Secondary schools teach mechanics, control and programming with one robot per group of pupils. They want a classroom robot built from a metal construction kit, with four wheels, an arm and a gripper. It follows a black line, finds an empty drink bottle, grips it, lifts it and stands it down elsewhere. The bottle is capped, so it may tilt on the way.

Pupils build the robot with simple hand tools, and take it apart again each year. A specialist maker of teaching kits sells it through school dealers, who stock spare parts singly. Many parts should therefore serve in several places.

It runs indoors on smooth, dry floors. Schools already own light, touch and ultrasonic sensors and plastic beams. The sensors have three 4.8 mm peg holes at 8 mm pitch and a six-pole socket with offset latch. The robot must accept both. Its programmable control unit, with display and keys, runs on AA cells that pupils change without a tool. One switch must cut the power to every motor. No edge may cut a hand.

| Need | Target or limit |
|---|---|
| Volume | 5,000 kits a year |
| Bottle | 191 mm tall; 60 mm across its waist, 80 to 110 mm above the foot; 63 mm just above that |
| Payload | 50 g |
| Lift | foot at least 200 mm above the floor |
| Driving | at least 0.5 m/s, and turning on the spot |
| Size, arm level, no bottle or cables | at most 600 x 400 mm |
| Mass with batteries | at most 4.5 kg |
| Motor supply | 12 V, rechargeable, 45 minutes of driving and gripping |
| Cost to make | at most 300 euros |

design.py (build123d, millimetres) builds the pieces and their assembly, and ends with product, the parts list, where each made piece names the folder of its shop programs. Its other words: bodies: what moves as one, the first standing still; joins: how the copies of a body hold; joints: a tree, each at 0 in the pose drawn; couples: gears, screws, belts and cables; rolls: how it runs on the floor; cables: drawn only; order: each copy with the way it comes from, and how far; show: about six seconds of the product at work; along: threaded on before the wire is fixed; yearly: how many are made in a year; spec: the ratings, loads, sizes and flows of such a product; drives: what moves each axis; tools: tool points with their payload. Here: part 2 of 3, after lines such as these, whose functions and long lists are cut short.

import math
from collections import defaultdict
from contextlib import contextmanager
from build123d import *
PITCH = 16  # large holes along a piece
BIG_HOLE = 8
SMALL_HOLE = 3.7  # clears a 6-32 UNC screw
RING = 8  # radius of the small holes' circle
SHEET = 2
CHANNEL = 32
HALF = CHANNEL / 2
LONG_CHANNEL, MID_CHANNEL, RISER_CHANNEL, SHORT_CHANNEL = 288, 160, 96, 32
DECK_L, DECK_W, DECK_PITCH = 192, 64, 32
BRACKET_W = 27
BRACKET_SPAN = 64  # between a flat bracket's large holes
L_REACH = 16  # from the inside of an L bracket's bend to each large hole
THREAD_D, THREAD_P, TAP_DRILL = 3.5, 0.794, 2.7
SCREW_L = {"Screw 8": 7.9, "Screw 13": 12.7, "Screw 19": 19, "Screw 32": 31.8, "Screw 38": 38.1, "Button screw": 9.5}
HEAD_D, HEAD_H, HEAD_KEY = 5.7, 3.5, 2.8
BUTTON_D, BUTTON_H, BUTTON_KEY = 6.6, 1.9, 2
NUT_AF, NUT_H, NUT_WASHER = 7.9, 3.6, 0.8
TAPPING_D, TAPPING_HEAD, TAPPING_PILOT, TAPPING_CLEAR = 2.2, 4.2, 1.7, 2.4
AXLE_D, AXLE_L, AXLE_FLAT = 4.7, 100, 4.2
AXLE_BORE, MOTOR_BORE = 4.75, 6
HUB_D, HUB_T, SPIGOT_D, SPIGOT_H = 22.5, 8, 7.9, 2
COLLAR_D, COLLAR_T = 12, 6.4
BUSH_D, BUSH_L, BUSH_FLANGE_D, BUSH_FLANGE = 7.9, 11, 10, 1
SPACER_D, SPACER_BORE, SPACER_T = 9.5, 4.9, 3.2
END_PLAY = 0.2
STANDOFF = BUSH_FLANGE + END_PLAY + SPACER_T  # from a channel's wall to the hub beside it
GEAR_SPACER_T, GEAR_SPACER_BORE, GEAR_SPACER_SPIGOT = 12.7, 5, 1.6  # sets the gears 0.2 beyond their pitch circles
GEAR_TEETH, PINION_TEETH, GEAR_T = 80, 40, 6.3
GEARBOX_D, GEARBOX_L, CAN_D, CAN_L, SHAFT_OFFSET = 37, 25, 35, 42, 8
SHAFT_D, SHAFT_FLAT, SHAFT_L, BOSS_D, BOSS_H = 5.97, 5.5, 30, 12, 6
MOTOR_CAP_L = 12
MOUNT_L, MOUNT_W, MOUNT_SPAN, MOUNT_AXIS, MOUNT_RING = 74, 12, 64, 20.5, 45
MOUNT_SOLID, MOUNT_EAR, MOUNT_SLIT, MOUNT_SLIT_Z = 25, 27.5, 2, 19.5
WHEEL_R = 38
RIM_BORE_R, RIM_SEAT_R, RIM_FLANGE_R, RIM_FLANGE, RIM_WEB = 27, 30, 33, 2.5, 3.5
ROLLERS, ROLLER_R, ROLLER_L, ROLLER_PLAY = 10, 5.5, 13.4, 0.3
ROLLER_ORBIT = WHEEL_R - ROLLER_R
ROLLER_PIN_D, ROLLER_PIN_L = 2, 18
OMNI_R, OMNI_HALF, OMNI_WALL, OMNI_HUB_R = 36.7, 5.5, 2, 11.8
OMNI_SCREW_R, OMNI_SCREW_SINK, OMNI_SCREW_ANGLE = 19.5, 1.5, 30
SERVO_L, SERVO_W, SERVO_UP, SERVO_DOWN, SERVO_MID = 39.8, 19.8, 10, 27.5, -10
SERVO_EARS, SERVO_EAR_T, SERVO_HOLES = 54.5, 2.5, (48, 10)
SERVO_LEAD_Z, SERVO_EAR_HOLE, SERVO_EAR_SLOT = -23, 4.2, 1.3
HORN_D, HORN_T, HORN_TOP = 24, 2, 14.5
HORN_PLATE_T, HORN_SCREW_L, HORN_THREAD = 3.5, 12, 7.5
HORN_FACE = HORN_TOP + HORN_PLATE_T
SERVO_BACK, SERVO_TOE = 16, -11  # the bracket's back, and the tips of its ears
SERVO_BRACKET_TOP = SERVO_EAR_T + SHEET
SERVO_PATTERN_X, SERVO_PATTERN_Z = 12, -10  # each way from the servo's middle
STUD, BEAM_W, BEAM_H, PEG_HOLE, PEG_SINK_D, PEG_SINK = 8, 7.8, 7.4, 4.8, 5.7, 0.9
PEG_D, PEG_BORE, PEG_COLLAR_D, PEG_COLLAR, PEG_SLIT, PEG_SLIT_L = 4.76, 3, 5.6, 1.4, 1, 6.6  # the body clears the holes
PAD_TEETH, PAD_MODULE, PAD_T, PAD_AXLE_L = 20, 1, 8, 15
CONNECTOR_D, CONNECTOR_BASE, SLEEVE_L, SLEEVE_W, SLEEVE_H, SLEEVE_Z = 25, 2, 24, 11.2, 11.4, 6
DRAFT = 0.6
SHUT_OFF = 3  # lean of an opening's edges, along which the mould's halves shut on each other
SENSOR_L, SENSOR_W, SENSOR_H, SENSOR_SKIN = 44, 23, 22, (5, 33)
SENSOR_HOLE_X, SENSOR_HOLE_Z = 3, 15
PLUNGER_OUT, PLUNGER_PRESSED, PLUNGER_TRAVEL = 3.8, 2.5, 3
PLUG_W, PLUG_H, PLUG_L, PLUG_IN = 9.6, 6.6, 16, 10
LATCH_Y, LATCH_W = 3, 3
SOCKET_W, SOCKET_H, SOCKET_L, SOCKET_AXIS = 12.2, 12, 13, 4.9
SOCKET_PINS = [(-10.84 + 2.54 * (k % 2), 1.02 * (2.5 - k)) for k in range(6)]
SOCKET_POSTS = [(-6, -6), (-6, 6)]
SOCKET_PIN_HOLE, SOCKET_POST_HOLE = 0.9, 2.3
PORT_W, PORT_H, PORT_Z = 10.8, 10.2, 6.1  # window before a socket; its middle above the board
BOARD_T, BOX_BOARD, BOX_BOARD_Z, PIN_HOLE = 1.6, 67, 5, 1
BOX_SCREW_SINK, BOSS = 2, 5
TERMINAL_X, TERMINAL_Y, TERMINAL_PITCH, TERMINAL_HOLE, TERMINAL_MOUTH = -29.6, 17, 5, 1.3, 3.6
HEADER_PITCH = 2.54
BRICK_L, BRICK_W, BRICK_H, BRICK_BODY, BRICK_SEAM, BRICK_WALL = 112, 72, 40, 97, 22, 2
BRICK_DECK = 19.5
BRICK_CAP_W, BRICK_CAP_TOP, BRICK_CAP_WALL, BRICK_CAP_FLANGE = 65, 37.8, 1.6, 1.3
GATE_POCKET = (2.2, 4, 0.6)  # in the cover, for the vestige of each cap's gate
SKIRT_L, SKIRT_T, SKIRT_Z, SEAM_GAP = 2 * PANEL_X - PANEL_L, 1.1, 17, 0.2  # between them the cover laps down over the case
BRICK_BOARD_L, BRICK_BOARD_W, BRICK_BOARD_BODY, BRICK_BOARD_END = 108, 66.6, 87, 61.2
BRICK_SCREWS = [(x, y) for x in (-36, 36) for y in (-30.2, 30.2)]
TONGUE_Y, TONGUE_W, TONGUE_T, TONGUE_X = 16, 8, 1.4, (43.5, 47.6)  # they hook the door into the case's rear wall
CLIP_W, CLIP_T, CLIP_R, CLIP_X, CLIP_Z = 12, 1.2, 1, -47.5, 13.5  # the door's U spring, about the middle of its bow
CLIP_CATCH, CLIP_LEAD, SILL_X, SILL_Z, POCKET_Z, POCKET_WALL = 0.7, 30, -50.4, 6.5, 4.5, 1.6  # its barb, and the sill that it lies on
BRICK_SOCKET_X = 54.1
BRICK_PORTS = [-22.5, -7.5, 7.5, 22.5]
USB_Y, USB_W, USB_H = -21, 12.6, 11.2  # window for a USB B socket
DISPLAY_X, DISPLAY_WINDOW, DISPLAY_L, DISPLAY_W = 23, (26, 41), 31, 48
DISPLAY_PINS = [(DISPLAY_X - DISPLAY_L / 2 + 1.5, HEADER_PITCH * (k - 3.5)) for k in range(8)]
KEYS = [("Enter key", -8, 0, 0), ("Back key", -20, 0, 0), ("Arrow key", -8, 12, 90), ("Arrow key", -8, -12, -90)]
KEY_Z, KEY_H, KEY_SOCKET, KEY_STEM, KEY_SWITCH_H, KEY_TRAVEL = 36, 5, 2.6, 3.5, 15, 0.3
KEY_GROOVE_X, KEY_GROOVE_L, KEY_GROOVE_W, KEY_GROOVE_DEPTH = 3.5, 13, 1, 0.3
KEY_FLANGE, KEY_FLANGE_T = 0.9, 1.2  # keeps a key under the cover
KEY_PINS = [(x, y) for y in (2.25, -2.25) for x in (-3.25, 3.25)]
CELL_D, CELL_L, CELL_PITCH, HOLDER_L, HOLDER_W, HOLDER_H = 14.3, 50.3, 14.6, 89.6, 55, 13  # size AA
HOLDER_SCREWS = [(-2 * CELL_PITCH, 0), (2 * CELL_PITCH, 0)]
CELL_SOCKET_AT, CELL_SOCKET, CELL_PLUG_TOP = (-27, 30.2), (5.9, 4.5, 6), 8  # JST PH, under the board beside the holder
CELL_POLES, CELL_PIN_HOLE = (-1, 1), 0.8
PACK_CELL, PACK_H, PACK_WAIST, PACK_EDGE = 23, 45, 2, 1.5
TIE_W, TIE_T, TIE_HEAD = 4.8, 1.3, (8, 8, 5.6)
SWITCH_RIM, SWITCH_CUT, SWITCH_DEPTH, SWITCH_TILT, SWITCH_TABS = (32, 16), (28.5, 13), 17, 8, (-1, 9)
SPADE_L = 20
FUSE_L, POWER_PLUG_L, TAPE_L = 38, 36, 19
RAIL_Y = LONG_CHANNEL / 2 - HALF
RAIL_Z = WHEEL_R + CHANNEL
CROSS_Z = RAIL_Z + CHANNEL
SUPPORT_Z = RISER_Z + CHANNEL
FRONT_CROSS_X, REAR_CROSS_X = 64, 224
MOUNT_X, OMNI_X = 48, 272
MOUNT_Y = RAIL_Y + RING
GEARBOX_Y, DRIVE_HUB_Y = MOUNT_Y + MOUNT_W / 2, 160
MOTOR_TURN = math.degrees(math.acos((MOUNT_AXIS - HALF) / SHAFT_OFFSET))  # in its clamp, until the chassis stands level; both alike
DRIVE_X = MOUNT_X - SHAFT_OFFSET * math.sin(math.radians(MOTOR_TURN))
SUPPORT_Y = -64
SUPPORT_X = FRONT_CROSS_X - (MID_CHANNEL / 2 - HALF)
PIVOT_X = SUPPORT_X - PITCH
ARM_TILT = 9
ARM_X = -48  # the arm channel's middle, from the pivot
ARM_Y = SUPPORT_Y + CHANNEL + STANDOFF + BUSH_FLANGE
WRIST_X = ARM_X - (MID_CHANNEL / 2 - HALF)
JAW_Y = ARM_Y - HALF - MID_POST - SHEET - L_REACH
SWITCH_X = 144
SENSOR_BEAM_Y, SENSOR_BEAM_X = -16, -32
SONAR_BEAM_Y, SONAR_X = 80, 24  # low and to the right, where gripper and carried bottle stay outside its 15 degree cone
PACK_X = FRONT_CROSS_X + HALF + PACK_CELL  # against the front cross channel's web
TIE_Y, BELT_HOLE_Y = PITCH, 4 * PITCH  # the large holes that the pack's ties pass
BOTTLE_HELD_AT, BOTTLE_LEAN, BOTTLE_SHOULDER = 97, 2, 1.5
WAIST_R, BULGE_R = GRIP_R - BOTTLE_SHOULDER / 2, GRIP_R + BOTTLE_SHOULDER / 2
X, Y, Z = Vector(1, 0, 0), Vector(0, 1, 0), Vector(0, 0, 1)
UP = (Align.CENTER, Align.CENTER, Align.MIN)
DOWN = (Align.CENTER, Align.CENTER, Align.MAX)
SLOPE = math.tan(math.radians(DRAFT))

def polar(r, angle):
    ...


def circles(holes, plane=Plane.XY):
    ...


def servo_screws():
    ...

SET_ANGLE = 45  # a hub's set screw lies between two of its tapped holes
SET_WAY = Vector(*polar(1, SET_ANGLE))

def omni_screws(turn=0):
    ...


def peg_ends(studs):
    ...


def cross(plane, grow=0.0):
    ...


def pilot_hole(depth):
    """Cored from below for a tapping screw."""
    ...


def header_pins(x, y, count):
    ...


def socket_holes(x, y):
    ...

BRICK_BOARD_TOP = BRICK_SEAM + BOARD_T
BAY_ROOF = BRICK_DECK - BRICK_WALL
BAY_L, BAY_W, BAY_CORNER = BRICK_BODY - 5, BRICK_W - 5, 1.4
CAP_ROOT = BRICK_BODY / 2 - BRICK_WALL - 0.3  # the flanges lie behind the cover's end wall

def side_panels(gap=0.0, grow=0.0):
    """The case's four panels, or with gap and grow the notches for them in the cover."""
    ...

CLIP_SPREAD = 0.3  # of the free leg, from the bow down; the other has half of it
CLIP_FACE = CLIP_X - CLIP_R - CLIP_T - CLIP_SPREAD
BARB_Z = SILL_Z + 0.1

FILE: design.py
def clip_gap():
    """Between the legs of the door's clip."""
    with BuildSketch(Plane.XZ) as gap:
        with Locations((CLIP_X, CLIP_Z)):
            Circle(CLIP_R)
            Polygon((-CLIP_R, 0), (-CLIP_R - CLIP_SPREAD, -CLIP_Z), (CLIP_R + CLIP_SPREAD / 2, -CLIP_Z), (CLIP_R, 0), align=None)
    return gap.sketch


def clip_taper():
    """The clip narrows toward its bow."""
    with BuildPart() as taper:
        with BuildSketch():
            Rectangle(BRICK_L, CLIP_W)
        extrude(amount=BAY_ROOF, taper=SHUT_OFF)
    return taper.part


def make_brick_door():
    """Hooked in at the rear and swung up until its clip catches; a thumb on the clip's free leg lets it go."""
    bow, tip = CLIP_R + CLIP_T, SILL_X - CLIP_CATCH
    lead = (CLIP_FACE - tip) / math.tan(math.radians(CLIP_LEAD))
    with BuildPart() as part:
        with BuildSketch(Plane.XZ):
            with Locations((CLIP_X, CLIP_Z)):
                Circle(bow)
            Polygon((CLIP_X + bow + CLIP_SPREAD / 2, 0), (CLIP_X + bow, CLIP_Z), (CLIP_X - bow, CLIP_Z), (CLIP_FACE, BARB_Z + 0.5 + lead),
                    (tip, BARB_Z + 0.5), (tip, BARB_Z), (CLIP_FACE, BARB_Z), (CLIP_FACE + BARB_Z * SLOPE, 0), align=None)
            add(clip_gap(), mode=Mode.SUBTRACT)
        extrude(amount=CLIP_W, both=True)
        add(clip_taper(), mode=Mode.INTERSECT)
        with BuildSketch():
            RectangleRounded(BAY_L - 0.4, BAY_W - 0.4, BAY_CORNER - 0.2)
        extrude(amount=BRICK_WALL)
        with Locations(*[(sum(TONGUE_X) / 2, side * TONGUE_Y, BRICK_WALL) for side in (-1, 1)]):
            Box(TONGUE_X[1] - TONGUE_X[0], TONGUE_W, TONGUE_T, align=UP)
        chamfer(part.edges().filter_by(Axis.Y).group_by(Axis.X)[-1].group_by(Axis.Z)[-1], 0.5)
    return part.part


def key_outline(name, grow=0.0):
    with BuildSketch() as outline:
        if name == "Arrow key":
            Polygon((-4, -6), (7.5, 0), (-4, 6), align=None)
            fillet(outline.vertices(), 1)
        else:
            RectangleRounded(10 if name == "Enter key" else 6, 10, 1.8)
        if grow:
            offset(amount=grow)
    return outline.sketch


def key(name):
    with BuildPart() as part:
        extrude(key_outline(name), amount=KEY_H, taper=1)
        fillet(part.edges().group_by(Axis.Z)[-1], 0.6)
        extrude(key_outline(name, KEY_FLANGE), amount=KEY_FLANGE_T, taper=1)
        Cylinder(KEY_STEM / 2 - 0.04, KEY_SOCKET, align=UP, mode=Mode.SUBTRACT)
    return part.part


def make_enter_key():
    return key("Enter key")


def make_back_key():
    return key("Back key")


def make_arrow_key():
    return key("Arrow key")


def brick_hood(inset):
    """The cover's outside, or with inset the room under it."""
    height, low = BRICK_H - inset - BRICK_SEAM, (Align.CENTER, Align.MIN)
    with BuildPart() as hood:
        with BuildSketch(Plane.YZ) as section:
            with Locations((0, BRICK_SEAM)):
                Trapezoid(BRICK_W - 2 * inset, height, 90 - DRAFT, align=low)
            fillet(section.vertices().group_by(Axis.Y)[-1], 4.5 - inset)
        extrude(amount=BRICK_BODY, both=True)
        with BuildSketch(Plane.XZ):
            with Locations((0, BRICK_SEAM)):
                Trapezoid(BRICK_BODY - 2 * inset, height + 1, 90 - DRAFT, align=low)
        extrude(amount=BRICK_W, both=True, mode=Mode.INTERSECT)
        if not inset:
            ends = hood.faces().sort_by(Axis.X)
            fillet([e for face in (ends[0], ends[-1]) for e in face.edges() if e.center().Z > BRICK_SEAM + 1], 1.5)
    return hood.part


def cap_opening():
    with BuildPart() as opening:
        with BuildSketch(Plane.YZ) as section:
            with Locations((0, BRICK_SEAM)):
                Trapezoid(BRICK_CAP_W + 0.8, BRICK_H - BRICK_WALL - BRICK_SEAM, 90 - SHUT_OFF, align=(Align.CENTER, Align.MIN))
            fillet(section.vertices().group_by(Axis.Y)[-1], 3)
        extrude(amount=BRICK_L, both=True)
    return opening.part


def gate_pockets():
    with BuildPart() as pockets:
        with Locations(*[(side * CAP_ROOT, 0, BRICK_H - BRICK_WALL) for side in (-1, 1)]):
            Box(*GATE_POCKET, align=UP)
    return pockets.part


def make_brick_cover():
    roof = BRICK_H - BRICK_WALL
    with BuildPart() as part:
        add(brick_hood(0))
        add(brick_hood(BRICK_WALL), mode=Mode.SUBTRACT)
        add(cap_opening(), mode=Mode.SUBTRACT)
        add(gate_pockets(), mode=Mode.SUBTRACT)
        add(side_panels(SEAM_GAP, BRICK_WALL / 4), mode=Mode.SUBTRACT)
        with BuildSketch(Plane.XY.offset(BRICK_SEAM)):
            with GridLocations(1, BRICK_W - SKIRT_T, 1, 2):
                Rectangle(SKIRT_L - SEAM_GAP, SKIRT_T)
        extrude(amount=BRICK_SEAM - SKIRT_Z, dir=-Z, taper=DRAFT)
        with BuildSketch(Plane.XY.offset(BRICK_H)):  # a groove from the display to the enter key
            with Locations((KEY_GROOVE_X, 0)):
                Rectangle(KEY_GROOVE_L, KEY_GROOVE_W)
        extrude(amount=-KEY_GROOVE_DEPTH, mode=Mode.SUBTRACT)
        with Locations(*[(x, y, BRICK_BOARD_TOP) for x, y in BRICK_SCREWS]):
            Cone(BOSS / 2 - 0.3, BOSS / 2 - 0.1, roof - BRICK_BOARD_TOP + 0.5, align=UP)
            add(pilot_hole(roof - BRICK_BOARD_TOP - 1), mode=Mode.SUBTRACT)
        with BuildSketch(Plane.XY.offset(roof)):
            with Locations((DISPLAY_X, 0)):
                RectangleRounded(*DISPLAY_WINDOW, 1)
        extrude(amount=BRICK_WALL, taper=-30, mode=Mode.SUBTRACT)
        with BuildSketch(Plane.XY.offset(roof)):
            for name, x, y, turn in KEYS:
                with Locations(Pos(x, y) * Rot(0, 0, turn)):
                    add(key_outline(name, 0.3))
            with Locations((6, -28.5)):  # sound slots
                with GridLocations(4.5, 1, 4, 1):
                    SlotOverall(5, 1.4, rotation=90)
        extrude(amount=BRICK_WALL, mode=Mode.SUBTRACT)
    return part.part


def cap_body(inset):
    """A hood that stands on the case's shelf, or with inset the room in it; above the board its sides lean with the cover's opening."""
    with BuildPart() as body:
        with BuildSketch(Plane.YZ.offset(CAP_ROOT)) as section:
            with Locations((0, BRICK_BOARD_TOP)):
                Rectangle(BRICK_CAP_W - 2 * inset, BRICK_BOARD_TOP - BRICK_DECK + 5, align=(Align.CENTER, Align.MAX))
                Trapezoid(BRICK_CAP_W - 2 * inset, BRICK_CAP_TOP - inset - BRICK_BOARD_TOP, 90 - SHUT_OFF, align=(Align.CENTER, Align.MIN))
            fillet(section.vertices().group_by(Axis.Y)[-1], 3.2 - inset)
        extrude(amount=BRICK_L / 2 - inset - CAP_ROOT, taper=DRAFT)
        if not inset:
            fillet(body.faces().sort_by(Axis.X)[-1].edges(), 1.2)
    return body.part


def port_cap(usb):
    with BuildPart() as part:
        add(cap_body(0))
        with BuildSketch(Plane.YZ.offset(CAP_ROOT)):
            with Locations((0, BRICK_SEAM + 0.5)):
                Rectangle(BRICK_CAP_W + 2 * BRICK_CAP_FLANGE, 12, align=(Align.CENTER, Align.MIN))
                Rectangle(BRICK_CAP_W - 2 * BRICK_CAP_WALL, 12, align=(Align.CENTER, Align.MIN), mode=Mode.SUBTRACT)
        extrude(amount=-1.5)
        add(cap_body(BRICK_CAP_WALL), mode=Mode.SUBTRACT)
        split(bisect_by=Plane.XY.offset(BRICK_DECK))
        with BuildSketch(Plane.YZ.offset(BRICK_L / 2)):
            with Locations(*[(y, BRICK_BOARD_TOP + PORT_Z) for y in BRICK_PORTS[usb:]]):
                RectangleRounded(PORT_W, PORT_H, 0.5)
            if usb:
                with Locations((USB_Y, BRICK_BOARD_TOP + USB_H / 2)):
                    RectangleRounded(USB_W, USB_H, 0.5)
        extrude(amount=-BRICK_CAP_WALL, mode=Mode.SUBTRACT)
    return part.part


def make_input_cap():
    return port_cap(False)


def make_output_cap():
    return port_cap(True)


BRICK_SOCKETS = [(-BRICK_SOCKET_X, y) for y in BRICK_PORTS] + [(BRICK_SOCKET_X, y) for y in BRICK_PORTS[1:]]
CELL_PINS = [(CELL_SOCKET_AT[0] + x, CELL_SOCKET_AT[1]) for x in CELL_POLES]
BRICK_BOARD_HOLES = [(*p, TAPPING_CLEAR) for p in BRICK_SCREWS] + [(*p, BOSS + 0.3) for p in HOLDER_SCREWS]


def brick_board_outline():
    with BuildSketch() as outline:
        Rectangle(BRICK_BOARD_BODY, BRICK_BOARD_W)
        Rectangle(BRICK_BOARD_L, BRICK_BOARD_END)
        fillet(outline.vertices(), 1)
    return outline.sketch


def make_brick_board():
    pins = DISPLAY_PINS + [(x + u, y + v) for _, x, y, _ in KEYS for u, v in KEY_PINS]
    holes = [(*p, PIN_HOLE) for p in pins] + [(*p, CELL_PIN_HOLE) for p in CELL_PINS] + [hole for at in BRICK_SOCKETS for hole in socket_holes(*at)]
    with BuildPart() as part:
        extrude(brick_board_outline(), amount=BOARD_T)
        extrude(circles(holes + BRICK_BOARD_HOLES), amount=BOARD_T, mode=Mode.SUBTRACT)
    return part.part


# Bought fasteners


def socket_screw(length, head_d, head_h, key_size, domed=False):
    with BuildPart() as part:
        Cylinder(head_d / 2, head_h, align=UP)
        if domed:
            fillet(part.edges().group_by(Axis.Z)[-1], head_h - 0.3)
        else:
            chamfer(part.edges().group_by(Axis.Z)[-1], 0.3)
        Cylinder(THREAD_D / 2, length, align=DOWN)
        chamfer(part.edges().group_by(Axis.Z)[0], 0.4)
        with BuildSketch(Plane.XY.offset(head_h)):
            RegularPolygon(key_size / 2, 6, major_radius=False)
        extrude(amount=-0.6 * head_h, mode=Mode.SUBTRACT)
    return part.part


def make_cap_screw(length):
    return socket_screw(length, HEAD_D, HEAD_H, HEAD_KEY)


def make_button_screw():
    return socket_screw(SCREW_L["Button screw"], BUTTON_D, BUTTON_H, BUTTON_KEY, domed=True)


def make_nut():
    """With its toothed washer captive."""
    with BuildPart() as part:
        with BuildSketch(Plane.XY.offset(NUT_WASHER)):
            RegularPolygon(NUT_AF / 2, 6, major_radius=False, rotation=30)
        extrude(amount=NUT_H - NUT_WASHER)
        Cylinder(NUT_AF / 2 - 0.05, NUT_WASHER, align=UP)
        Hole(THREAD_D / 2)
    return part.part


def make_set_screw(d, length, key_size):
    """The point lies at the origin."""
    with BuildPart() as part:
        Cylinder(d / 2, length, align=UP)
        chamfer(part.edges().group_by(Axis.Z)[0], d / 4)
        with BuildSketch(Plane.XY.offset(length)):
            RegularPolygon(key_size / 2, 6, major_radius=False)
        extrude(amount=-key_size, mode=Mode.SUBTRACT)
    return part.part


def make_pan_screw(d, length, head_d, head_h, point):
    with BuildPart() as part:
        Cylinder(head_d / 2, head_h, align=UP)
        fillet(part.edges().group_by(Axis.Z)[-1], 0.5 * head_h)
        Cylinder(d / 2, length - point, align=DOWN)
        with Locations((0, 0, -length)):
            Cone(max(d / 2 - point / 2 - 0.02, 0.2), d / 2, point, align=UP)
        with Locations((0, 0, head_h)):
            for turn in (0, 90):
                Box(0.5 * head_d, 0.2 * d, 0.5 * head_h, rotation=(0, 0, turn), align=DOWN, mode=Mode.SUBTRACT)
    return part.part


def make_tapping_screw(length):
    return make_pan_screw(TAPPING_D, length, TAPPING_HEAD, 1.8, 1.76)


def make_horn_screw():
    return make_pan_screw(3, HORN_SCREW_L, 5.6, 2.4, 0.36)


def make_roller_pin():
    with BuildPart() as part:
        Cylinder(ROLLER_PIN_D / 2, ROLLER_PIN_L, align=UP)
        chamfer(part.edges().filter_by(GeomType.CIRCLE), 0.2)
    return part.part


# Bought drives


def make_gearmotor():
    """The gearbox's front lies on z = 0, the shaft on the z axis, the body's middle toward -y."""
    with BuildPart() as part:
        with Locations((0, -SHAFT_OFFSET, 0)):
            Cylinder(GEARBOX_D / 2, GEARBOX_L, align=DOWN)
            Cylinder(CAN_D / 2 - 1.5, GEARBOX_L + 2, align=DOWN)
            with Locations((0, 0, -GEARBOX_L - 2)):
                Cylinder(CAN_D / 2, CAN_L - 2, align=DOWN)
        chamfer(part.edges().filter_by(GeomType.CIRCLE).filter_by(lambda e: e.radius > CAN_D / 2 - 1), 0.6)
        Cylinder(BOSS_D / 2, BOSS_H, align=UP)
        Cylinder(MOTOR_BORE / 2, 2 * BOSS_H + 8, mode=Mode.SUBTRACT)
    return part.part


def make_motor_shaft():
    with BuildPart() as part:
        with Locations((0, 0, -BOSS_H - 3.9)):
            Cylinder(SHAFT_D / 2, SHAFT_L + BOSS_H + 3.9, align=UP)
        chamfer(part.edges().group_by(Axis.Z)[-1], 0.5)
        with Locations((0, SHAFT_FLAT, BOSS_H + 2)):
            Box(SHAFT_D, SHAFT_D, SHAFT_L, align=UP, mode=Mode.SUBTRACT)
    return part.part


def make_motor_cap():
    """The lead's plug on the motor's two tabs."""
    with BuildPart() as part:
        with BuildSketch(Plane((0, -SHAFT_OFFSET, -GEARBOX_L - CAN_L))):
            RectangleRounded(26, 13, 3)
        extrude(amount=-MOTOR_CAP_L)
        fillet(part.edges().group_by(Axis.Z)[0], 1)
    return part.part


def make_servo_case():
    with BuildPart() as part:
        with BuildSketch(Plane.XY.offset(-SERVO_DOWN)):
            with Locations((SERVO_MID, 0)):
                RectangleRounded(SERVO_L, SERVO_W, 1.5)
        extrude(amount=SERVO_DOWN + SERVO_UP)
        chamfer(part.edges().group_by(Axis.Z)[0], 0.6)
        with Locations(Location((SERVO_MID - SERVO_L / 2, 0, SERVO_UP), (0, -30, 0))):  # the lid slopes to the far ear
            Box(SERVO_W, 2 * SERVO_W, 6, mode=Mode.SUBTRACT)
        for z in (-3, 4 - SERVO_DOWN + 2.5):  # seams between lid, middle and floor
            with BuildSketch(Plane.XY.offset(z)):
                with Locations((SERVO_MID, 0)):
                    Rectangle(SERVO_L + 1, SERVO_W + 1)
                    RectangleRounded(SERVO_L - 0.5, SERVO_W - 0.5, 1.3, mode=Mode.SUBTRACT)
            extrude(amount=0.25, mode=Mode.SUBTRACT)
        with BuildSketch():
            with Locations((SERVO_MID, 0)):
                RectangleRounded(SERVO_EARS, SERVO_W - 1, 1.6)
            with Locations(*servo_screws()):
                Circle(SERVO_EAR_HOLE / 2, mode=Mode.SUBTRACT)
            with Locations((SERVO_MID, 0)), GridLocations(SERVO_EARS, SERVO_HOLES[1], 2, 2):
                Rectangle(SERVO_EAR_HOLE, SERVO_EAR_SLOT, mode=Mode.SUBTRACT)
        extrude(amount=SERVO_EAR_T)
        with Locations((0, 0, SERVO_UP)):
            Cylinder(6.5, 1.2, align=UP)
            Cylinder(3.05, 10, mode=Mode.SUBTRACT)
        with Locations((SERVO_MID + SERVO_L / 2, 0, SERVO_LEAD_Z)):  # grommet
            Box(4, 6.5, 3.4)
        with Locations((SERVO_MID, 0, -SERVO_DOWN)):  # the heads of the four case screws
            with GridLocations(SERVO_L - 5.5, SERVO_W - 5.5, 2, 2):
                Cylinder(1.8, 0.8, align=UP, mode=Mode.SUBTRACT)
    return part.part


def make_servo_output():
    """The splined output with its round horn."""
    with BuildPart() as part:
        with Locations((0, 0, HORN_TOP)):
            Cylinder(HORN_D / 2, HORN_T, align=DOWN)
            Cylinder(4.5, HORN_TOP - SERVO_UP - 1.4, align=DOWN)
            Cylinder(3, HORN_TOP - SERVO_UP + 4.9, align=DOWN)
            Hole(1.5, HORN_THREAD)
            with PolarLocations(RING, 4):
                Hole(SMALL_HOLE / 2, HORN_T)
    return part.part


# Bought plugs, sockets and board parts


def plug_room():
    """What a plug needs of a socket whose mouth is at the origin and looks along +x."""
    back = (Align.MAX, Align.CENTER, Align.MIN)
    with BuildPart() as room:
        Box(PLUG_IN, PLUG_W + 0.1, PLUG_H + 0.1, align=(Align.MAX, Align.CENTER, Align.CENTER))
        with Locations((0, LATCH_Y, 0)):
            Box(PLUG_IN, LATCH_W + 0.4, 5, align=back)
            with Locations((-1.5, 0, 0)):
                Box(PLUG_IN - 1.5, LATCH_W + 0.4, 5.7, align=back)
    return room.part


def make_data_plug():
    with BuildPart() as part:
        with Locations((-PLUG_IN, 0, 0)):
            Box(PLUG_L, PLUG_W, PLUG_H, align=(Align.MIN, Align.CENTER, Align.CENTER))
        with BuildSketch(Plane.XZ.offset(-LATCH_Y)):  # latch
            nose, top = -PLUG_IN, PLUG_H / 2
            Polygon((nose, top), (nose + 1.5, top), (nose + 1.5, 4.2), (5, 4.2), (5, 4.9), (-1.55, 4.9), (-1.55, 5.5), (-4.5, 4.9), (nose + 1, 4.9), align=None)
        extrude(amount=LATCH_W / 2, both=True)
    return part.part


def make_data_socket():
    """Stands on the board at z = 0, its mouth at x = 0."""
    with BuildPart() as part:
        Box(SOCKET_L, SOCKET_W, SOCKET_H, align=(Align.MAX, Align.CENTER, Align.MIN))
        with Locations((0, 0, SOCKET_AXIS)):
            add(plug_room(), mode=Mode.SUBTRACT)
        with Locations(*SOCKET_PINS):
            Cylinder(0.23, 3, align=DOWN)
        with Locations(*SOCKET_POSTS):
            Cylinder(SOCKET_POST_HOLE / 2 + 0.15, 1.2, align=UP)
            Cylinder(SOCKET_POST_HOLE / 2 - 0.03, 3, align=DOWN)
    return part.part


def make_cell_socket():
    """Stands on the board at z = 0; the slot in its wall keys the plug."""
    length, width, height = CELL_SOCKET
    with BuildPart() as part:
        Box(length, width, height, align=UP)
        with Locations((0, 0, 1.5)):
            Box(length - 1, width - 1, height, align=UP, mode=Mode.SUBTRACT)
            with Locations((0, width / 2)):
                Box(1.2, 2, height, align=UP, mode=Mode.SUBTRACT)
        with Locations(*[(x, 0, -3.4) for x in CELL_POLES]):
            Box(0.5, 0.5, 8.4, align=UP)
    return part.part


def make_cell_plug():
    """On the cell holder's leads, in its socket's coordinates."""
    length, width, height = CELL_SOCKET
    with BuildPart() as part:
        with Locations((0, 0, CELL_PLUG_TOP)):
            Box(length - 1.1, width - 1.1, CELL_PLUG_TOP - 1.5, align=DOWN)
            Box(length, width, CELL_PLUG_TOP - height - 1, align=DOWN)
            with Locations((0, width / 2 - 0.5)):
                Box(1, 1, CELL_PLUG_TOP - 2, align=DOWN)
        with Locations(*[(x, 0) for x in CELL_POLES]):
            Box(0.46, 0.46, height, align=UP, mode=Mode.SUBTRACT)
    return part.part


def make_terminal():
    """Four poles along y, the wires' side toward -x."""
    with BuildPart() as part:
        with BuildSketch(Plane.XZ):
            Polygon((-4, 0), (3.6, 0), (3.6, 6.4), (3.2, 10), (-2.6, 10), (-4, 6.4), align=None)
        extrude(amount=2 * TERMINAL_PITCH, both=True)
        with GridLocations(1, TERMINAL_PITCH, 1, 4):
            with Locations((-2, 0, 1.2)):
                Box(8.8, 3.8, 5, align=UP, mode=Mode.SUBTRACT)
            with Locations((0, 0, 6)):
                Cylinder(1.9, 5, align=UP, mode=Mode.SUBTRACT)
            Cylinder(0.5, 4, mode=Mode.SUBTRACT)
    return part.part


def make_terminal_clamp():
    """One pole: cage, screw and pin."""
    with BuildPart() as part:
        with Locations((0, 0, 1.2)):
            Box(4.8, 3.8, 5, align=UP)
        with Locations((-1, 0, TERMINAL_MOUTH)):
            Box(5, 3, 3.2, mode=Mode.SUBTRACT)
        with Locations((0, 0, -3.8)):
            Cylinder(0.5, 5.2, align=UP)
        with Locations((0, 0, 6.2)):
            Cylinder(1.8, 2.8, align=UP)
        with Locations((0, 0, 9)):
            Box(4, 0.6, 1.6, mode=Mode.SUBTRACT)
    return part.part


def make_header(count):
    with BuildPart() as part:
        Box(count * HEADER_PITCH, HEADER_PITCH, 2.5, align=UP)
        with Locations(*[(x, y, -3) for x, y in header_pins(0, 0, count)]):
            Box(0.64, 0.64, 11.5, align=UP)
    return part.part


SERVO_PLUG_H = 14


def make_servo_plug():
    with BuildPart() as part:
        Box(3 * HEADER_PITCH + 0.3, 2.7, SERVO_PLUG_H, align=UP)
        with Locations(*header_pins(0, 0, 3)):
            Box(0.6, 0.6, 7, align=UP, mode=Mode.SUBTRACT)
    return part.part


def make_lamp():
    with BuildPart() as part:
        Cylinder(1.5, 8.4, align=UP)
        fillet(part.edges().group_by(Axis.Z)[-1], 1.4)
        Cylinder(2.2, 4.5, align=UP)  # spacer
        with Locations(*header_pins(0, 0, 2)):
            Cylinder(0.3, 3, align=DOWN)
    return part.part


def make_key_switch():
    with BuildPart() as part:
        Box(6, 6, 3.6, align=UP)
        with Locations((0, 0, 1.5 - KEY_TRAVEL)):
            Cylinder(KEY_STEM / 2 + 0.05, 3, align=UP, mode=Mode.SUBTRACT)
        with Locations(*[(x, y, -3) for x, y in KEY_PINS]):
            Box(0.6, 0.6, 5, align=UP)
    return part.part


def make_key_stem():
    with BuildPart() as part:
        with Locations((0, 0, KEY_SWITCH_H)):
            Cylinder(KEY_STEM / 2, KEY_SWITCH_H - 1.5, align=DOWN)
    return part.part


def make_display():
    """The glass on its frame, in the brick's coordinates."""
    top = BRICK_H - BRICK_WALL - 0.1
    with BuildPart() as part:
        with Locations((DISPLAY_X, 0, top)):
            Box(DISPLAY_L, DISPLAY_W, 3, align=DOWN)
            with Locations((-1, 0)), GridLocations(DISPLAY_L - 5, DISPLAY_W - 3, 2, 2):
                Box(3, 3, top - BRICK_BOARD_TOP, align=DOWN)
        with Locations((DISPLAY_PINS[0][0], 0, top)):
            Box(HEADER_PITCH, 8 * HEADER_PITCH, top - BRICK_BOARD_TOP, align=DOWN)
        with Locations(*[(x, y, BRICK_BOARD_TOP) for x, y in DISPLAY_PINS]):
            Box(0.64, 0.64, 3, align=DOWN)
    return part.part


CELL_Z = BAY_ROOF - 1 - CELL_PITCH / 2
CELL_X = [CELL_PITCH * (k - 2.5) for k in range(6)]


def make_cell_holder():
    """Hangs under the brick's deck, open below."""
    with BuildPart() as part:
        with Locations((0, 0, BAY_ROOF)):
            Box(HOLDER_L, HOLDER_W, HOLDER_H, align=DOWN)
        with Locations((0, 0, BAY_ROOF - 1)):
            Box(6 * CELL_PITCH, HOLDER_W - 2, HOLDER_H, align=DOWN, mode=Mode.SUBTRACT)
        with Locations(*[Plane((x, side * CELL_L / 2, CELL_Z), z_dir=side * Y) for x in CELL_X for side in (-1, 1)]):
            Cone(2, 3.5, (HOLDER_W - CELL_L) / 2 - 0.5, align=UP)  # contacts
        with Locations(*HOLDER_SCREWS):
            Hole(TAPPING_CLEAR / 2)
    return part.part


def make_cell():
    with BuildPart() as part:
        Cylinder(CELL_D / 2, CELL_L - 1.2, align=UP)
        chamfer(part.edges().filter_by(GeomType.CIRCLE), 0.4)
        Cylinder(2.55, CELL_L, align=UP)
    return part.part


# Bought sensors: each looks along +x, with its three peg holes on top


def sensor_section(x, inset=0.0):
    with BuildSketch(Plane.YZ.offset(x)) as section:
        RectangleRounded(SENSOR_W - 2 * inset, SENSOR_H - 2 * inset, 4 - inset)
    return section.sketch


def sensor_core():
    with BuildPart() as core:
        extrude(sensor_section(0, 1.2), amount=SENSOR_SKIN[1])
        extrude(sensor_section(0, 0.3), amount=SENSOR_SKIN[0])
        chamfer(core.faces().sort_by(Axis.X)[0].edges(), 1)
        with BuildSketch(Plane.XZ):
            with Locations((SENSOR_HOLE_X + STUD, SENSOR_HOLE_Z)):
                SlotCenterToCenter(2 * STUD, BEAM_H)
                Rectangle(2 * STUD + 4, 6, align=(Align.CENTER, Align.MAX))
        extrude(amount=BEAM_W / 2, both=True)
        with Locations(*[Plane((SENSOR_HOLE_X + STUD * k, 0, SENSOR_HOLE_Z), z_dir=Y) for k in range(3)]):
            Cylinder(PEG_HOLE / 2, BEAM_W, mode=Mode.SUBTRACT)
            with Locations((0, 0, -BEAM_W / 2), (0, 0, BEAM_W / 2)):
                Cylinder(PEG_SINK_D / 2, 2 * PEG_SINK, mode=Mode.SUBTRACT)
        with Locations(Rot(0, 0, 180)):
            add(plug_room(), mode=Mode.SUBTRACT)
    return core.part


def make_sensor_skin():
    length = SENSOR_SKIN[1] - SENSOR_SKIN[0]
    with BuildPart() as part:
        extrude(sensor_section(SENSOR_SKIN[0]), amount=length)
        extrude(sensor_section(SENSOR_SKIN[0], 1.2), amount=length, mode=Mode.SUBTRACT)
        Box(2 * (SENSOR_HOLE_X + 2 * STUD + 4), BEAM_W, SENSOR_H, align=UP, mode=Mode.SUBTRACT)
    return part.part


def sensor_with_nose():
    with BuildPart() as body:
        extrude(sensor_section(SENSOR_SKIN[1], 0.3), amount=SENSOR_L - SENSOR_SKIN[1], taper=5)
        fillet(body.faces().sort_by(Axis.X)[-1].edges(), 2)
        add(sensor_core())
    return body.part


def make_touch_sensor():
    with BuildPart() as part:
        add(sensor_with_nose())
        with Locations(Plane.YZ.offset(SENSOR_L)):
            Cylinder(4.05, 9 + PLUNGER_TRAVEL - PLUNGER_PRESSED, align=DOWN, mode=Mode.SUBTRACT)
    return part.part


def make_touch_plunger():
    face = Plane.YZ.offset(SENSOR_L + PLUNGER_OUT)
    with BuildPart() as part:
        with Locations(face):
            Cylinder(4, 9 + PLUNGER_OUT, align=DOWN)
        extrude(cross(face), amount=PAD_T - PAD_AXLE_L, mode=Mode.SUBTRACT)
    return part.part


def make_light_sensor():
    return sensor_with_nose()


def make_light_lens():
    with BuildPart() as part:
        with BuildSketch(Plane.YZ.offset(SENSOR_L)):
            SlotOverall(13, 6, rotation=90)
        extrude(amount=3.5)
        fillet(part.faces().sort_by(Axis.X)[-1].edges(), 2)
    return part.part


SONAR_EYES, SONAR_L = 23, 48


def make_sonar():
    with BuildPart() as part:
        with BuildSketch(Plane.YZ.offset(SENSOR_SKIN[1])):
            SlotCenterToCenter(SONAR_EYES, SENSOR_H - 0.6)
        extrude(amount=SONAR_L - SENSOR_SKIN[1])
        fillet(part.faces().sort_by(Axis.X)[0].edges(), 2)
        with Locations(Plane.YZ.offset(SONAR_L)):
            with GridLocations(SONAR_EYES, 1, 2, 1):
                Cylinder(8, 3, align=DOWN, mode=Mode.SUBTRACT)
        add(sensor_core())
    return part.part


# Bought supply


def make_battery():
    """Ten upright sub-C cells in a shrunk sleeve."""
    with BuildPart() as part:
        with BuildSketch() as outline:
            with GridLocations(PACK_CELL, PACK_CELL, 2, 5):
                Circle(PACK_CELL / 2 - 0.01)
            Rectangle(2 * PACK_CELL - 2 * PACK_WAIST, 4 * PACK_CELL)
            Rectangle(PACK_CELL, 5 * PACK_CELL - 2 * PACK_WAIST)
            fillet(outline.vertices(), 3)
        extrude(amount=PACK_H)
        chamfer(part.edges().group_by(Axis.Z)[-1], PACK_EDGE)
    return part.part


def tie_loop(plane, corners):
    """A tie drawn tight round these corners."""
    with BuildPart() as loop:
        with BuildSketch(plane):
            inside = Polygon(*corners, align=None)
            offset(amount=TIE_T)
            add(inside, mode=Mode.SUBTRACT)
        extrude(amount=TIE_W / 2, both=True)
    return loop.part


TIE_SEAT = math.sqrt((BIG_HOLE / 2) ** 2 - (TIE_W / 2) ** 2)  # from a large hole's middle to the tie that bears in it
BELT_Z = CROSS_Z - RAIL_Z - HALF  # above the deck


def make_tie():
    """Pulls the pack down: over its top, down through the cross channel, and through two holes of the deck plate."""
    front, rear = FRONT_CROSS_X + TIE_SEAT - PACK_X, FRONT_CROSS_X + 2 * DECK_PITCH - TIE_SEAT - PACK_X
    side, belt = PACK_CELL / 2 + math.sqrt((PACK_CELL / 2) ** 2 - (PACK_CELL - TIE_Y - TIE_W / 2) ** 2), PACK_CELL + TIE_T
    corners = [(front, -SHEET), (rear, -SHEET), (belt, BELT_Z - TIE_W / 2), (belt, BELT_Z + TIE_W / 2), (side, PACK_H - PACK_EDGE),
               (side - PACK_EDGE, PACK_H), (PACK_EDGE - side, PACK_H), (front, CHANNEL)]
    with BuildPart() as part:
        add(tie_loop(Plane.XZ, corners))
        with Locations((0, 0, -SHEET - TIE_T / 2)):
            Box(*TIE_HEAD, align=DOWN)
    return part.part


def make_belt_tie():
    """Pulls the pack against the cross channel: round its sides, and through two holes of the web."""
    web, hole, r = -PACK_CELL - SHEET, BELT_HOLE_Y - TIE_SEAT, PACK_CELL / 2
    corner = [polar(r / math.cos(math.radians(7.5)), angle - 7.5) for angle in range(15, 105, 15)]
    half = [*[(r + x, 2 * PACK_CELL + y) for x, y in corner], (-PACK_CELL, hole), (web, hole)]
    with BuildPart() as part:
        add(tie_loop(Plane.XY, half + [(x, -y) for x, y in half[::-1]]))
        with Locations(Plane((web - TIE_T / 2, BELT_HOLE_Y - 1.5 * PITCH, 0), z_dir=X)):
            Box(*TIE_HEAD, align=DOWN)
    return part.part


ROCKER_PIVOT = 1.1


def make_switch_housing():
    """The rim seats on the plate at z = 0."""
    length, width = SWITCH_CUT
    with BuildPart() as part:
        with BuildSketch():
            RectangleRounded(*SWITCH_RIM, 1)
        extrude(amount=2.2)
        chamfer(part.edges().group_by(Axis.Z)[-1], 0.5)
        Box(length - 0.3, width - 0.3, SWITCH_DEPTH, align=DOWN)
        with BuildSketch(Plane.XZ):  # snap wedges
            end = length / 2 - 0.2
            Polygon((end, -SHEET), (end + 0.7, -SHEET - 0.1), (end, -0.65 * SWITCH_DEPTH), align=None)
            mirror(about=Plane.YZ)
        extrude(amount=0.22 * width, both=True)
        with Locations((0, 0, -5.6)):
            Box(length - 2.3, width - 1.7, SWITCH_DEPTH, align=UP, mode=Mode.SUBTRACT)
        with Locations(Location((0, 0, ROCKER_PIVOT), (90, 0, 0))):
            Cylinder(0.65, width - 0.8, mode=Mode.SUBTRACT)
        with Locations(*[(x, 0, -SWITCH_DEPTH) for x in SWITCH_TABS]):
            Box(0.8, 6.3, 9, align=DOWN)
    return part.part


def make_switch_rocker():
    """Drawn switched on."""
    r, rise = SWITCH_CUT[0] / 2 - 1.3, math.tan(math.radians(SWITCH_TILT))
    with BuildPart() as part:
        with BuildSketch(Plane(Location((0, 0, ROCKER_PIVOT), (0, -SWITCH_TILT, 0)) * Plane.XZ.location)):
            Circle(r)
            Polygon((0, 1.4), (-r, 1.4 + r * rise), (-r, -2), (r, -2), (r, 1.4 + r * rise), align=None, mode=Mode.INTERSECT)
        extrude(amount=SWITCH_CUT[1] / 2 - 1, both=True)
        with Locations(Location((0, 0, ROCKER_PIVOT), (90, 0, 0))):
            Cylinder(0.6, SWITCH_CUT[1] - 0.9)
    return part.part


def make_spade():
    """An insulated 6.3 push-on receptacle; it reaches along -z from the switch's back."""
    with BuildPart() as part:
        with BuildSketch(Plane.XY.offset(-0.5)):
            RectangleRounded(4.4, 9, 1.5)
        extrude(amount=-11)
        with Locations((0, 0, -11.5)):
            Cone(3, 2.2, SPADE_L - 11.5, align=DOWN)
        Box(0.76, 6.3, 9.2, align=DOWN, mode=Mode.SUBTRACT)
    return part.part


POWER_WIRE = 2.6


def make_fuse_holder():
    """In the battery's red lead, which runs along x."""
    with BuildPart() as part:
        Box(FUSE_L - 12, 13, 12)
        with Locations((0, 0, 5)):
            Box(FUSE_L - 15, 10, 9, align=UP)
        fillet(part.edges().group_by(Axis.Z)[-1] + part.edges().filter_by(Axis.Z), 2)
        Cylinder(4, FUSE_L, rotation=(0, 90, 0))
        Cylinder(POWER_WIRE / 2, FUSE_L, rotation=(0, 90, 0), mode=Mode.SUBTRACT)
    return part.part


POWER_POLES = (-1.6, 1.6)

def make_power_connector():
    """Both halves of the battery's two-pole connector, along x, with tape wound over each end."""
    with BuildPart() as part:
        with BuildSketch(Plane.YZ):
            RectangleRounded(14, 11, 2)
        extrude(amount=POWER_PLUG_L / 2, both=True)
        for end in (-1, 1):
            for x, w, h in ((-6, 15.5, 12.5), (2, 17, 14), (TAPE_L - 6, 11, 6.5)):
                with BuildSketch(Plane.YZ.offset(end * (POWER_PLUG_L / 2 + x))):
                    RectangleRounded(w, h, 3)
            loft(ruled=True)
        extrude(circles([(y, 0, POWER_WIRE) for y in POWER_POLES], Plane.YZ), amount=POWER_PLUG_L, both=True, mode=Mode.SUBTRACT)
    return part.part


# The bottle that the gripper holds, standing on z = 0

BOTTLE_H, BOTTLE_NECK_R, BOTTLE_WALL = 191, 17.5, 0.4
SLEEVE_TOP = BOTTLE_HELD_AT + BRACKET_W / 2 - 0.2
BAND = [(BULGE_R - 0.2, 9), (BULGE_R - 0.3, 55), (WAIST_R - 0.2, 80), (WAIST_R - 0.2, SLEEVE_TOP)]


def make_bottle():
    ribs = [(BULGE_R, SLEEVE_TOP + 1.7), (BULGE_R, 116), (BULGE_R - 1.5, 119), (BULGE_R, 122), (BULGE_R, 130)]
    side = [(BULGE_R - 5, 0), (BULGE_R - 1, 3), *BAND, *ribs]
    shoulder = [ribs[-1], (BULGE_R - 1.5, 143), (BOTTLE_NECK_R + 4, 160), (BOTTLE_NECK_R, 170)]
    with BuildPart() as part:
        for inset, mode in ((0, Mode.ADD), (BOTTLE_WALL, Mode.SUBTRACT)):
            with BuildSketch(Plane.XZ):
                with BuildLine():
                    Polyline((0, inset), (side[0][0], inset), *[(r - inset, z) for r, z in side[1:]])
                    Spline(*[(r - inset, z) for r, z in shoulder], tangents=((0, 1), (0, 1)))
                    Polyline((BOTTLE_NECK_R - inset, shoulder[-1][1]), (BOTTLE_NECK_R - inset, BOTTLE_H - 1.5), (0, BOTTLE_H - 1.5), (0, inset))
                make_face()
            revolve(axis=Axis.Z, mode=mode)
    return part.part


def make_bottle_cap():
    with BuildPart() as part:
        with Locations((0, 0, BOTTLE_H)):
            Cylinder(BOTTLE_NECK_R + 2, 14, align=DOWN)
        fillet(part.edges().group_by(Axis.Z)[-1], 2.5)
        with Locations((0, 0, BOTTLE_H - 15)):
            Cylinder(BOTTLE_NECK_R + 2.6, 2)
        with Locations((0, 0, BOTTLE_H - 1.5)):
            Cylinder(BOTTLE_NECK_R, 20, align=DOWN, mode=Mode.SUBTRACT)
    return part.part


def make_bottle_sleeve():
    with BuildPart() as part:
        with BuildSketch(Plane.XZ):
            Polygon(*[(r + 0.2, z) for r, z in BAND], *BAND[::-1], align=None)
        revolve(axis=Axis.Z)
    return part.part


# The build, step by step: where each copy stands, what it moves with, and the way it comes in

WORLD = Location()
ARM = Pos(PIVOT_X, 0, SUPPORT_Z) * Rot(0, ARM_TILT, 0)
CLEAR = 45  # how far a piece is brought in
places, bodies, joins, joints, wheels = defaultdict(list), defaultdict(list, frame=[]), [], [], []
order = []
benches = [order]


def pose(at, z=Z, x=None):
    return Plane(origin=at, x_dir=x, z_dir=z).location


def point(on, *at):
    return [round(v, 3) for v in (on * Pos(Vector(*at))).position]


def heading(on, way):
    return [round(v, 6) for v in (on * Pos(way)).position - on.position]


def put(piece, place, body):
    places[piece].append(place)
    bodies[body].append(f"{piece}-{len(places[piece])}")
    return bodies[body][-1]


def step(copies, on=WORLD, moves=(), **more):
    way = {"from": heading(on, moves[0].normalized()), "travel": round(moves[0].length, 1)} if len(moves) == 1 else {"path": [heading(on, m) for m in moves]} if moves else {}
    benches[-1].append({"put": list(copies), **way, **more})


def fit(piece, on, place, body, *moves, **more):
    """One copy at a place on a link; moves lead from there outward."""
    name = put(piece, on * place, body)
    step([name], on, moves, **more)
    return name


def fit_unit(parts, on, place, *moves, **more):
    """The parts of one bought unit, each with its body."""
    names = [put(piece, on * place, body) for piece, body in parts]
    step(names, on, moves, **more)
    return names


@contextmanager
def aside(name, on, *moves):
    """Builds a group on the bench, then brings it in."""
    benches.append([])
    yield
    steps = benches.pop()
    benches[-1].append({"group": name, "steps": steps})
    step(["@" + name], on, moves)


def screw(kind, on, at, way, body, out=None):
    """The head bears at `at`; inside a channel the screw comes in sideways, from `out`."""
    moves = (-way * (SCREW_L[kind] + 0.5), out * CLEAR) if out else (-way * (SCREW_L.get(kind, 13) + 20),)
    return fit(kind, on, pose(at, -way), body, *moves)


def bolt(kind, on, at, way, grip, body, out=None, nut_out=None, flats=X):
    screw(kind, on, at, way, body, out)
    proud = SCREW_L[kind] - grip + 0.5
    fit("Nut", on, pose(Vector(at) + way * grip, way, flats), body, *((way * proud, nut_out * CLEAR) if nut_out else (way * (proud + 10),)))


def set_screw(piece, hub_place, thick, flat, body):
    return fit(piece, hub_place, pose(SET_WAY * flat - Z * thick / 2, SET_WAY), body, SET_WAY * 25)


def hinge(name, on, moves, at, axis, **more):
    joints.append({"name": name, "type": "hinge", "on": on, "moves": moves, "at": list(at), "axis": list(axis), **more})


def ring(count=4):
    return [Vector(*polar(RING, 360 * k / count)) for k in range(count)]


def hold(kind, first, *others):
    joins.extend([first, other, kind] for other in others)


FLAT_R = AXLE_FLAT - AXLE_D / 2
SIDES = (("left", -1), ("right", 1))


def build_frame():
    fit("Channel 288", WORLD, pose((FRONT_CROSS_X, 0, CROSS_Z), -X, Y), "frame")
    for _, side in SIDES:
        fit("Channel 288", WORLD, pose((LONG_CHANNEL / 2, side * RAIL_Y, RAIL_Z), side * Y, X), "frame", -Z * CLEAR)
    fit("Channel 288", WORLD, pose((REAR_CROSS_X, 0, CROSS_Z), X, Y), "frame", Z * CLEAR)
    floor = CROSS_Z - HALF + SHEET
    for x, opening in ((FRONT_CROSS_X, -X), (REAR_CROSS_X, X)):
        for _, side in SIDES:
            for dx in (-RING * opening.X, RING * opening.X):
                bolt("Screw 8", WORLD, (x + dx, side * RAIL_Y, floor), -Z, 2 * SHEET, "frame", opening, side * Y, Y)
    under = CROSS_Z - HALF - SHEET
    fit("Deck plate", WORLD, Pos((FRONT_CROSS_X + REAR_CROSS_X) / 2, 0, under), "frame", -Z * CLEAR)
    outer = DECK_PITCH / 2 + RING
    for x, y, opening in ((FRONT_CROSS_X, outer, -X), (REAR_CROSS_X, outer, X), (REAR_CROSS_X, -outer, X)):
        bolt("Screw 8", WORLD, (x, y, under), Z, 2 * SHEET, "frame", nut_out=opening)


def motor_place(side):
    return Pos(DRIVE_X, side * GEARBOX_Y, WHEEL_R) * Rot(0, -MOTOR_TURN, 0) * pose((0, 0, 0), side * Y, -side * X)


def build_drive(name, side):
    body, under = f"{name} wheel", RAIL_Z - HALF
    motor = motor_place(side)
    with aside(f"{name} drive", WORLD, -Z * 2 * CLEAR):
        mount = fit("Motor mount", WORLD, pose((MOUNT_X, side * MOUNT_Y, under), Y, X), "frame")
        case, cap, shaft = fit_unit([("Gearmotor", "frame"), ("Motor plug", "frame"), ("Motor shaft", body)], WORLD, motor, -side * Y * 2 * CLEAR)
    for kind, dx, ear in (("Screw 32", -MOUNT_SPAN / 2, MOUNT_SOLID), ("Screw 38", MOUNT_SPAN / 2, MOUNT_EAR)):
        bolt(kind, WORLD, (MOUNT_X + dx, side * MOUNT_Y, under - ear), Z, ear + SHEET, "frame", nut_out=side * Y, flats=Y)
    hold("clamp", mount, case)
    wheel = motor * Pos(0, 0, DRIVE_HUB_Y - GEARBOX_Y) * Rot(0, 0, 90 - SET_ANGLE)
    fit("Motor hub", wheel, WORLD, body, Z * CLEAR)
    set_screw("Hub set screw", wheel, HUB_T, SHAFT_FLAT - SHAFT_D / 2, body)
    with aside(body, wheel, Z * CLEAR):
        rim = fit("Rim", wheel, WORLD, body)
        tyre = fit("Tyre", wheel, WORLD, body, -Z * CLEAR)
    hold("press", tyre, rim)  # stretched on
    for at in ring():
        screw("Screw 13", wheel, at + Z * RIM_WEB, -Z, body)
    hinge(body, "frame", body, point(wheel, 0, 0, 0), (0, 1, 0))
    wheels.append([body, tyre])
    return {"joint": body, "by": [case, shaft], "rated": 0.5, "peak": 2.1, "speed": 900}


def build_omni(name, side):
    body, under = f"{name} omni", RAIL_Z - HALF
    fit("Channel 32", WORLD, pose((OMNI_X, side * RAIL_Y, WHEEL_R), -Z, X), "frame", -Z * CLEAR)
    for dx in (-RING, RING):
        bolt("Screw 8", WORLD, (OMNI_X + dx, side * RAIL_Y, under - SHEET), Z, 2 * SHEET, "frame", nut_out=side * Y, flats=Y)
    for way in (side, -side):
        fit("Bushing", WORLD, pose((OMNI_X, side * RAIL_Y + way * HALF, WHEEL_R), way * Y), "frame", way * Y * CLEAR)
    reach = HALF + STANDOFF + HUB_T
    wheel = pose((OMNI_X, side * (RAIL_Y + reach), WHEEL_R), side * Y, -Z)
    fit("Axle", wheel, Pos(0, 0, 2 * OMNI_HALF + 1 - AXLE_L) * Rot(0, 0, SET_ANGLE), body, Z * (AXLE_L + 20))
    collar = wheel * Pos(0, 0, -reach - HALF - BUSH_FLANGE - END_PLAY)
    fit("Collar", collar, WORLD, body, -Z * (CLEAR + 10))
    set_screw("Collar set screw", collar, COLLAR_T, FLAT_R, body)
    fit("Spacer", wheel, Pos(0, 0, -HUB_T - SPACER_T), body, Z * CLEAR)
    fit("Axle hub", wheel, WORLD, body, Z * CLEAR)
    set_screw("Hub set screw", wheel, HUB_T, FLAT_R, body)
    middle, rollers = wheel * Pos(0, 0, OMNI_HALF), []
    with aside(body, wheel, Z * CLEAR):
        fit("Omni half", middle, Rot(180, 0, 0), body)
        for k in range(ROLLERS):
            seat, roller = middle * Rot(0, 0, 360 * k / ROLLERS) * pose((ROLLER_ORBIT, 0, 0), Y, Z), f"{name} roller {k + 1}"
            with aside(roller, middle, Z * CLEAR):
                fit("Roller pin", seat, Pos(0, 0, -ROLLER_PIN_L / 2), body)
                rollers.append(fit("Roller", seat, WORLD, roller, Z * 25))
            hinge(roller, body, roller, point(seat, 0, 0, 0), heading(seat, Z))
        fit("Omni half", middle, WORLD, body, Z * CLEAR)
        for half in (middle, middle * Rot(180, 0, 0)):
            for x, y in omni_screws():
                screw("Tapping screw 9", half, (x, y, OMNI_HALF - OMNI_SCREW_SINK), -Z, body)
    for at in ring():
        screw("Screw 19", wheel, at + Z * 2 * OMNI_HALF, -Z, body)
    joints.insert(0, {"name": body, "type": "hinge", "on": "frame", "moves": body, "at": point(wheel, 0, 0, 0), "axis": [0, 1, 0]})
    wheels.append([body, *rollers])


RAIL_TOP = RAIL_Z + HALF
SWITCH = pose((SWITCH_X, -RAIL_Y - L_REACH - 2 * SHEET, RAIL_TOP + SHEET + L_REACH), -Y, X)


def build_switch():
    for dx in (-BRACKET_SPAN / 2, BRACKET_SPAN / 2):
        fit("L bracket", WORLD, pose((SWITCH_X + dx, -RAIL_Y, RAIL_TOP), Z, -Y), "frame", Z * CLEAR)
        for u in (-RING, RING):
            bolt("Screw 8", WORLD, (SWITCH_X + dx + u, -RAIL_Y, RAIL_TOP + SHEET), -Z, 2 * SHEET, "frame", nut_out=-Y, flats=Y)
    plate = fit("Switch plate", SWITCH, Pos(0, 0, -SHEET), "frame", Z * CLEAR)
    for u in (-1, 1):
        bolt("Screw 8", SWITCH, (u * (BRACKET_SPAN / 2 + RING), 0, 0), -Z, 2 * SHEET, "frame")
    housing, rocker = fit_unit([("Switch housing", "frame"), ("Switch rocker", "rocker")], SWITCH, WORLD, Z * CLEAR)
    hold("snap", housing, plate)
    for x in SWITCH_TABS:
        hold("press", fit("Spade terminal", SWITCH, Pos(x, 0, -SWITCH_DEPTH), "frame", -Z * 25), housing)  # a sprung contact on its tab
    hinge("power", "frame", "rocker", point(SWITCH, 0, 0, ROCKER_PIVOT), heading(SWITCH, Y), range=[0, 2 * SWITCH_TILT], holds_by=[rocker, housing])


def fit_connector(on, foot, grip, body, nut_out=None):
    """A beam connector with its two screws; foot is its place on the channel."""
    fit("Connector", on, foot, body, Vector(heading(foot, Z)) * CLEAR)
    for y in (-RING, RING):
        bolt("Screw 13", on * foot, (0, y, CONNECTOR_BASE), -Z, CONNECTOR_BASE + grip, body, nut_out=nut_out, flats=Y)


def fit_peg(piece, on, at, way, body, *through):
    """The collar lies at `at`, and the peg is pushed along way into the pieces named."""
    name = fit(piece, on, pose(at, way), body, -way * (peg_ends(3 if piece == "Long peg" else 2)[1] + 4))
    hold("press", name, *through)  # its sprung ribs grip, and its lips click in as well
    return name


def lock_beam(foot, beam_copy, body, way=Y):
    """Two pegs pass the sleeve's walls and grip the beam between them."""
    for x in (-STUD, STUD):
        fit_peg("Long peg", foot, Vector(x, 0, SLEEVE_Z) - way * (SLEEVE_W + PEG_COLLAR) / 2, way, body, beam_copy)


def plug_in(mouth, socket, body):
    hold("snap", fit("Data plug", mouth, WORLD, body, X * (PLUG_IN + 5)), socket)


BEAM_Z = CROSS_Z - HALF - SHEET - SLEEVE_Z
LIGHT = pose((SENSOR_BEAM_X - SENSOR_HOLE_Z, SENSOR_BEAM_Y, BEAM_Z - 3 * STUD + SENSOR_HOLE_X), X, -Z)
SONAR = pose((SONAR_X + SENSOR_HOLE_X, SONAR_BEAM_Y - STUD, CROSS_Z - HALF - SLEEVE_Z - SENSOR_HOLE_Z), Z, -X)
TOUCH_HOLE_X = ARM_X - 5 * STUD
TOUCH = ARM * pose((TOUCH_HOLE_X + SENSOR_HOLE_X, ARM_Y, -HALF - SLEEVE_Z - SENSOR_HOLE_Z), Z, -X)
REAR = Rot(0, 0, 180)


def build_light_sensor():
    foot = pose((FRONT_CROSS_X, SENSOR_BEAM_Y, BEAM_Z + SLEEVE_Z), -Z, X)
    fit_connector(WORLD, foot, 2 * SHEET, "frame", -X)
    spar = fit("Beam 15", WORLD, pose((SENSOR_BEAM_X, SENSOR_BEAM_Y, BEAM_Z), Y, X), "frame", -X * 3 * CLEAR)
    lock_beam(foot, spar, "frame")
    near = SENSOR_BEAM_Y - STUD / 2
    corner = [pose((SENSOR_BEAM_X, SENSOR_BEAM_Y + u * STUD, BEAM_Z), -Y, -Z) for u in (1, -1)]
    far_leg = fit("Bent beam", WORLD, corner[0], "frame", Y * CLEAR)
    pegs = [fit_peg("Long peg", WORLD, (SENSOR_BEAM_X + k * STUD, near, BEAM_Z), Y, "frame", spar, far_leg) for k in (0, 2)]
    light = fit_unit([("Light sensor", "frame"), ("Light sensor skin", "frame"), ("Light sensor lens", "frame")], WORLD, LIGHT, -X * CLEAR)[0]
    pegs += [fit_peg("Long peg", WORLD, (SENSOR_BEAM_X, near, BEAM_Z - k * STUD), Y, "frame", light, far_leg) for k in (3, 4)]
    hold("press", fit("Bent beam", WORLD, corner[1], "frame", -Y * CLEAR), *pegs)
    plug_in(LIGHT * REAR, light, "frame")


def build_sonar():
    foot = pose((FRONT_CROSS_X, SONAR_BEAM_Y, CROSS_Z - HALF), -Z, X)
    fit_connector(WORLD, foot, SHEET, "frame", -X)
    z = foot.position.Z - SLEEVE_Z
    spar = fit("Beam 9", WORLD, pose((SONAR_X - 2 * STUD, SONAR_BEAM_Y, z), Y, X), "frame", -X * 3 * CLEAR)
    lock_beam(foot, spar, "frame", -Y)
    pegs = [fit_peg("Short peg", WORLD, (SONAR_X - k * STUD, SONAR_BEAM_Y - STUD / 2, z), Y, "frame", spar) for k in (0, 2)]
    sonar = fit_unit([("Ultrasonic sensor", "frame"), ("Ultrasonic sensor skin", "frame")], WORLD, SONAR, -Y * CLEAR)[0]
    hold("press", sonar, *pegs)
    plug_in(SONAR * REAR, sonar, "frame")


def fit_servo(servo, turn, case_body, output_body, way_in):
    """A servo, its horn turned as given, screwed under the ears of its bracket."""
    case, output = put("Servo case", servo, case_body), put("Servo output", servo * Rot(0, 0, turn), output_body)
    step([case, output], servo, [way_in * CLEAR])
    for x, y in servo_screws():
        fit("Nut", servo, Pos(x, y, SERVO_BRACKET_TOP), case_body, X * 25 if x > 0 else Z * 25)
        fit("Button screw", servo, pose((x, y, 0), -Z), case_body, -Z * 15)
    return case, output


def fit_horn(horn, body):
    fit("Horn plate", horn, Pos(0, 0, HORN_TOP), body, Z * 25)
    screw("Horn screw", horn, (0, 0, HORN_FACE + SPIGOT_H), -Z, body)


LIFT_BRACKET = pose((SUPPORT_X - SERVO_MID + SERVO_PATTERN_X, SUPPORT_Y + SERVO_PATTERN_Z, SUPPORT_Z - HALF - GEAR_SPACER_T - SERVO_BACK), -Y, X)
LIFT_SERVO = LIFT_BRACKET * Pos(2 * SERVO_MID, 0, 0) * REAR
JAW_SERVO = ARM * Pos(WRIST_X, JAW_Y, -HALF - SHEET - HORN_FACE)


def pinion_angle():
    """The turn about its own axis at which the pinion's teeth fall into the gear's."""
    line = math.degrees(math.atan2(LIFT_SERVO.position.Z - SUPPORT_Z, LIFT_SERVO.position.X - PIVOT_X))
    return (line + 180 + (line + ARM_TILT) * GEAR_TEETH / PINION_TEETH + 180 / PINION_TEETH) % (360 / PINION_TEETH) + 4 * 360 / PINION_TEETH
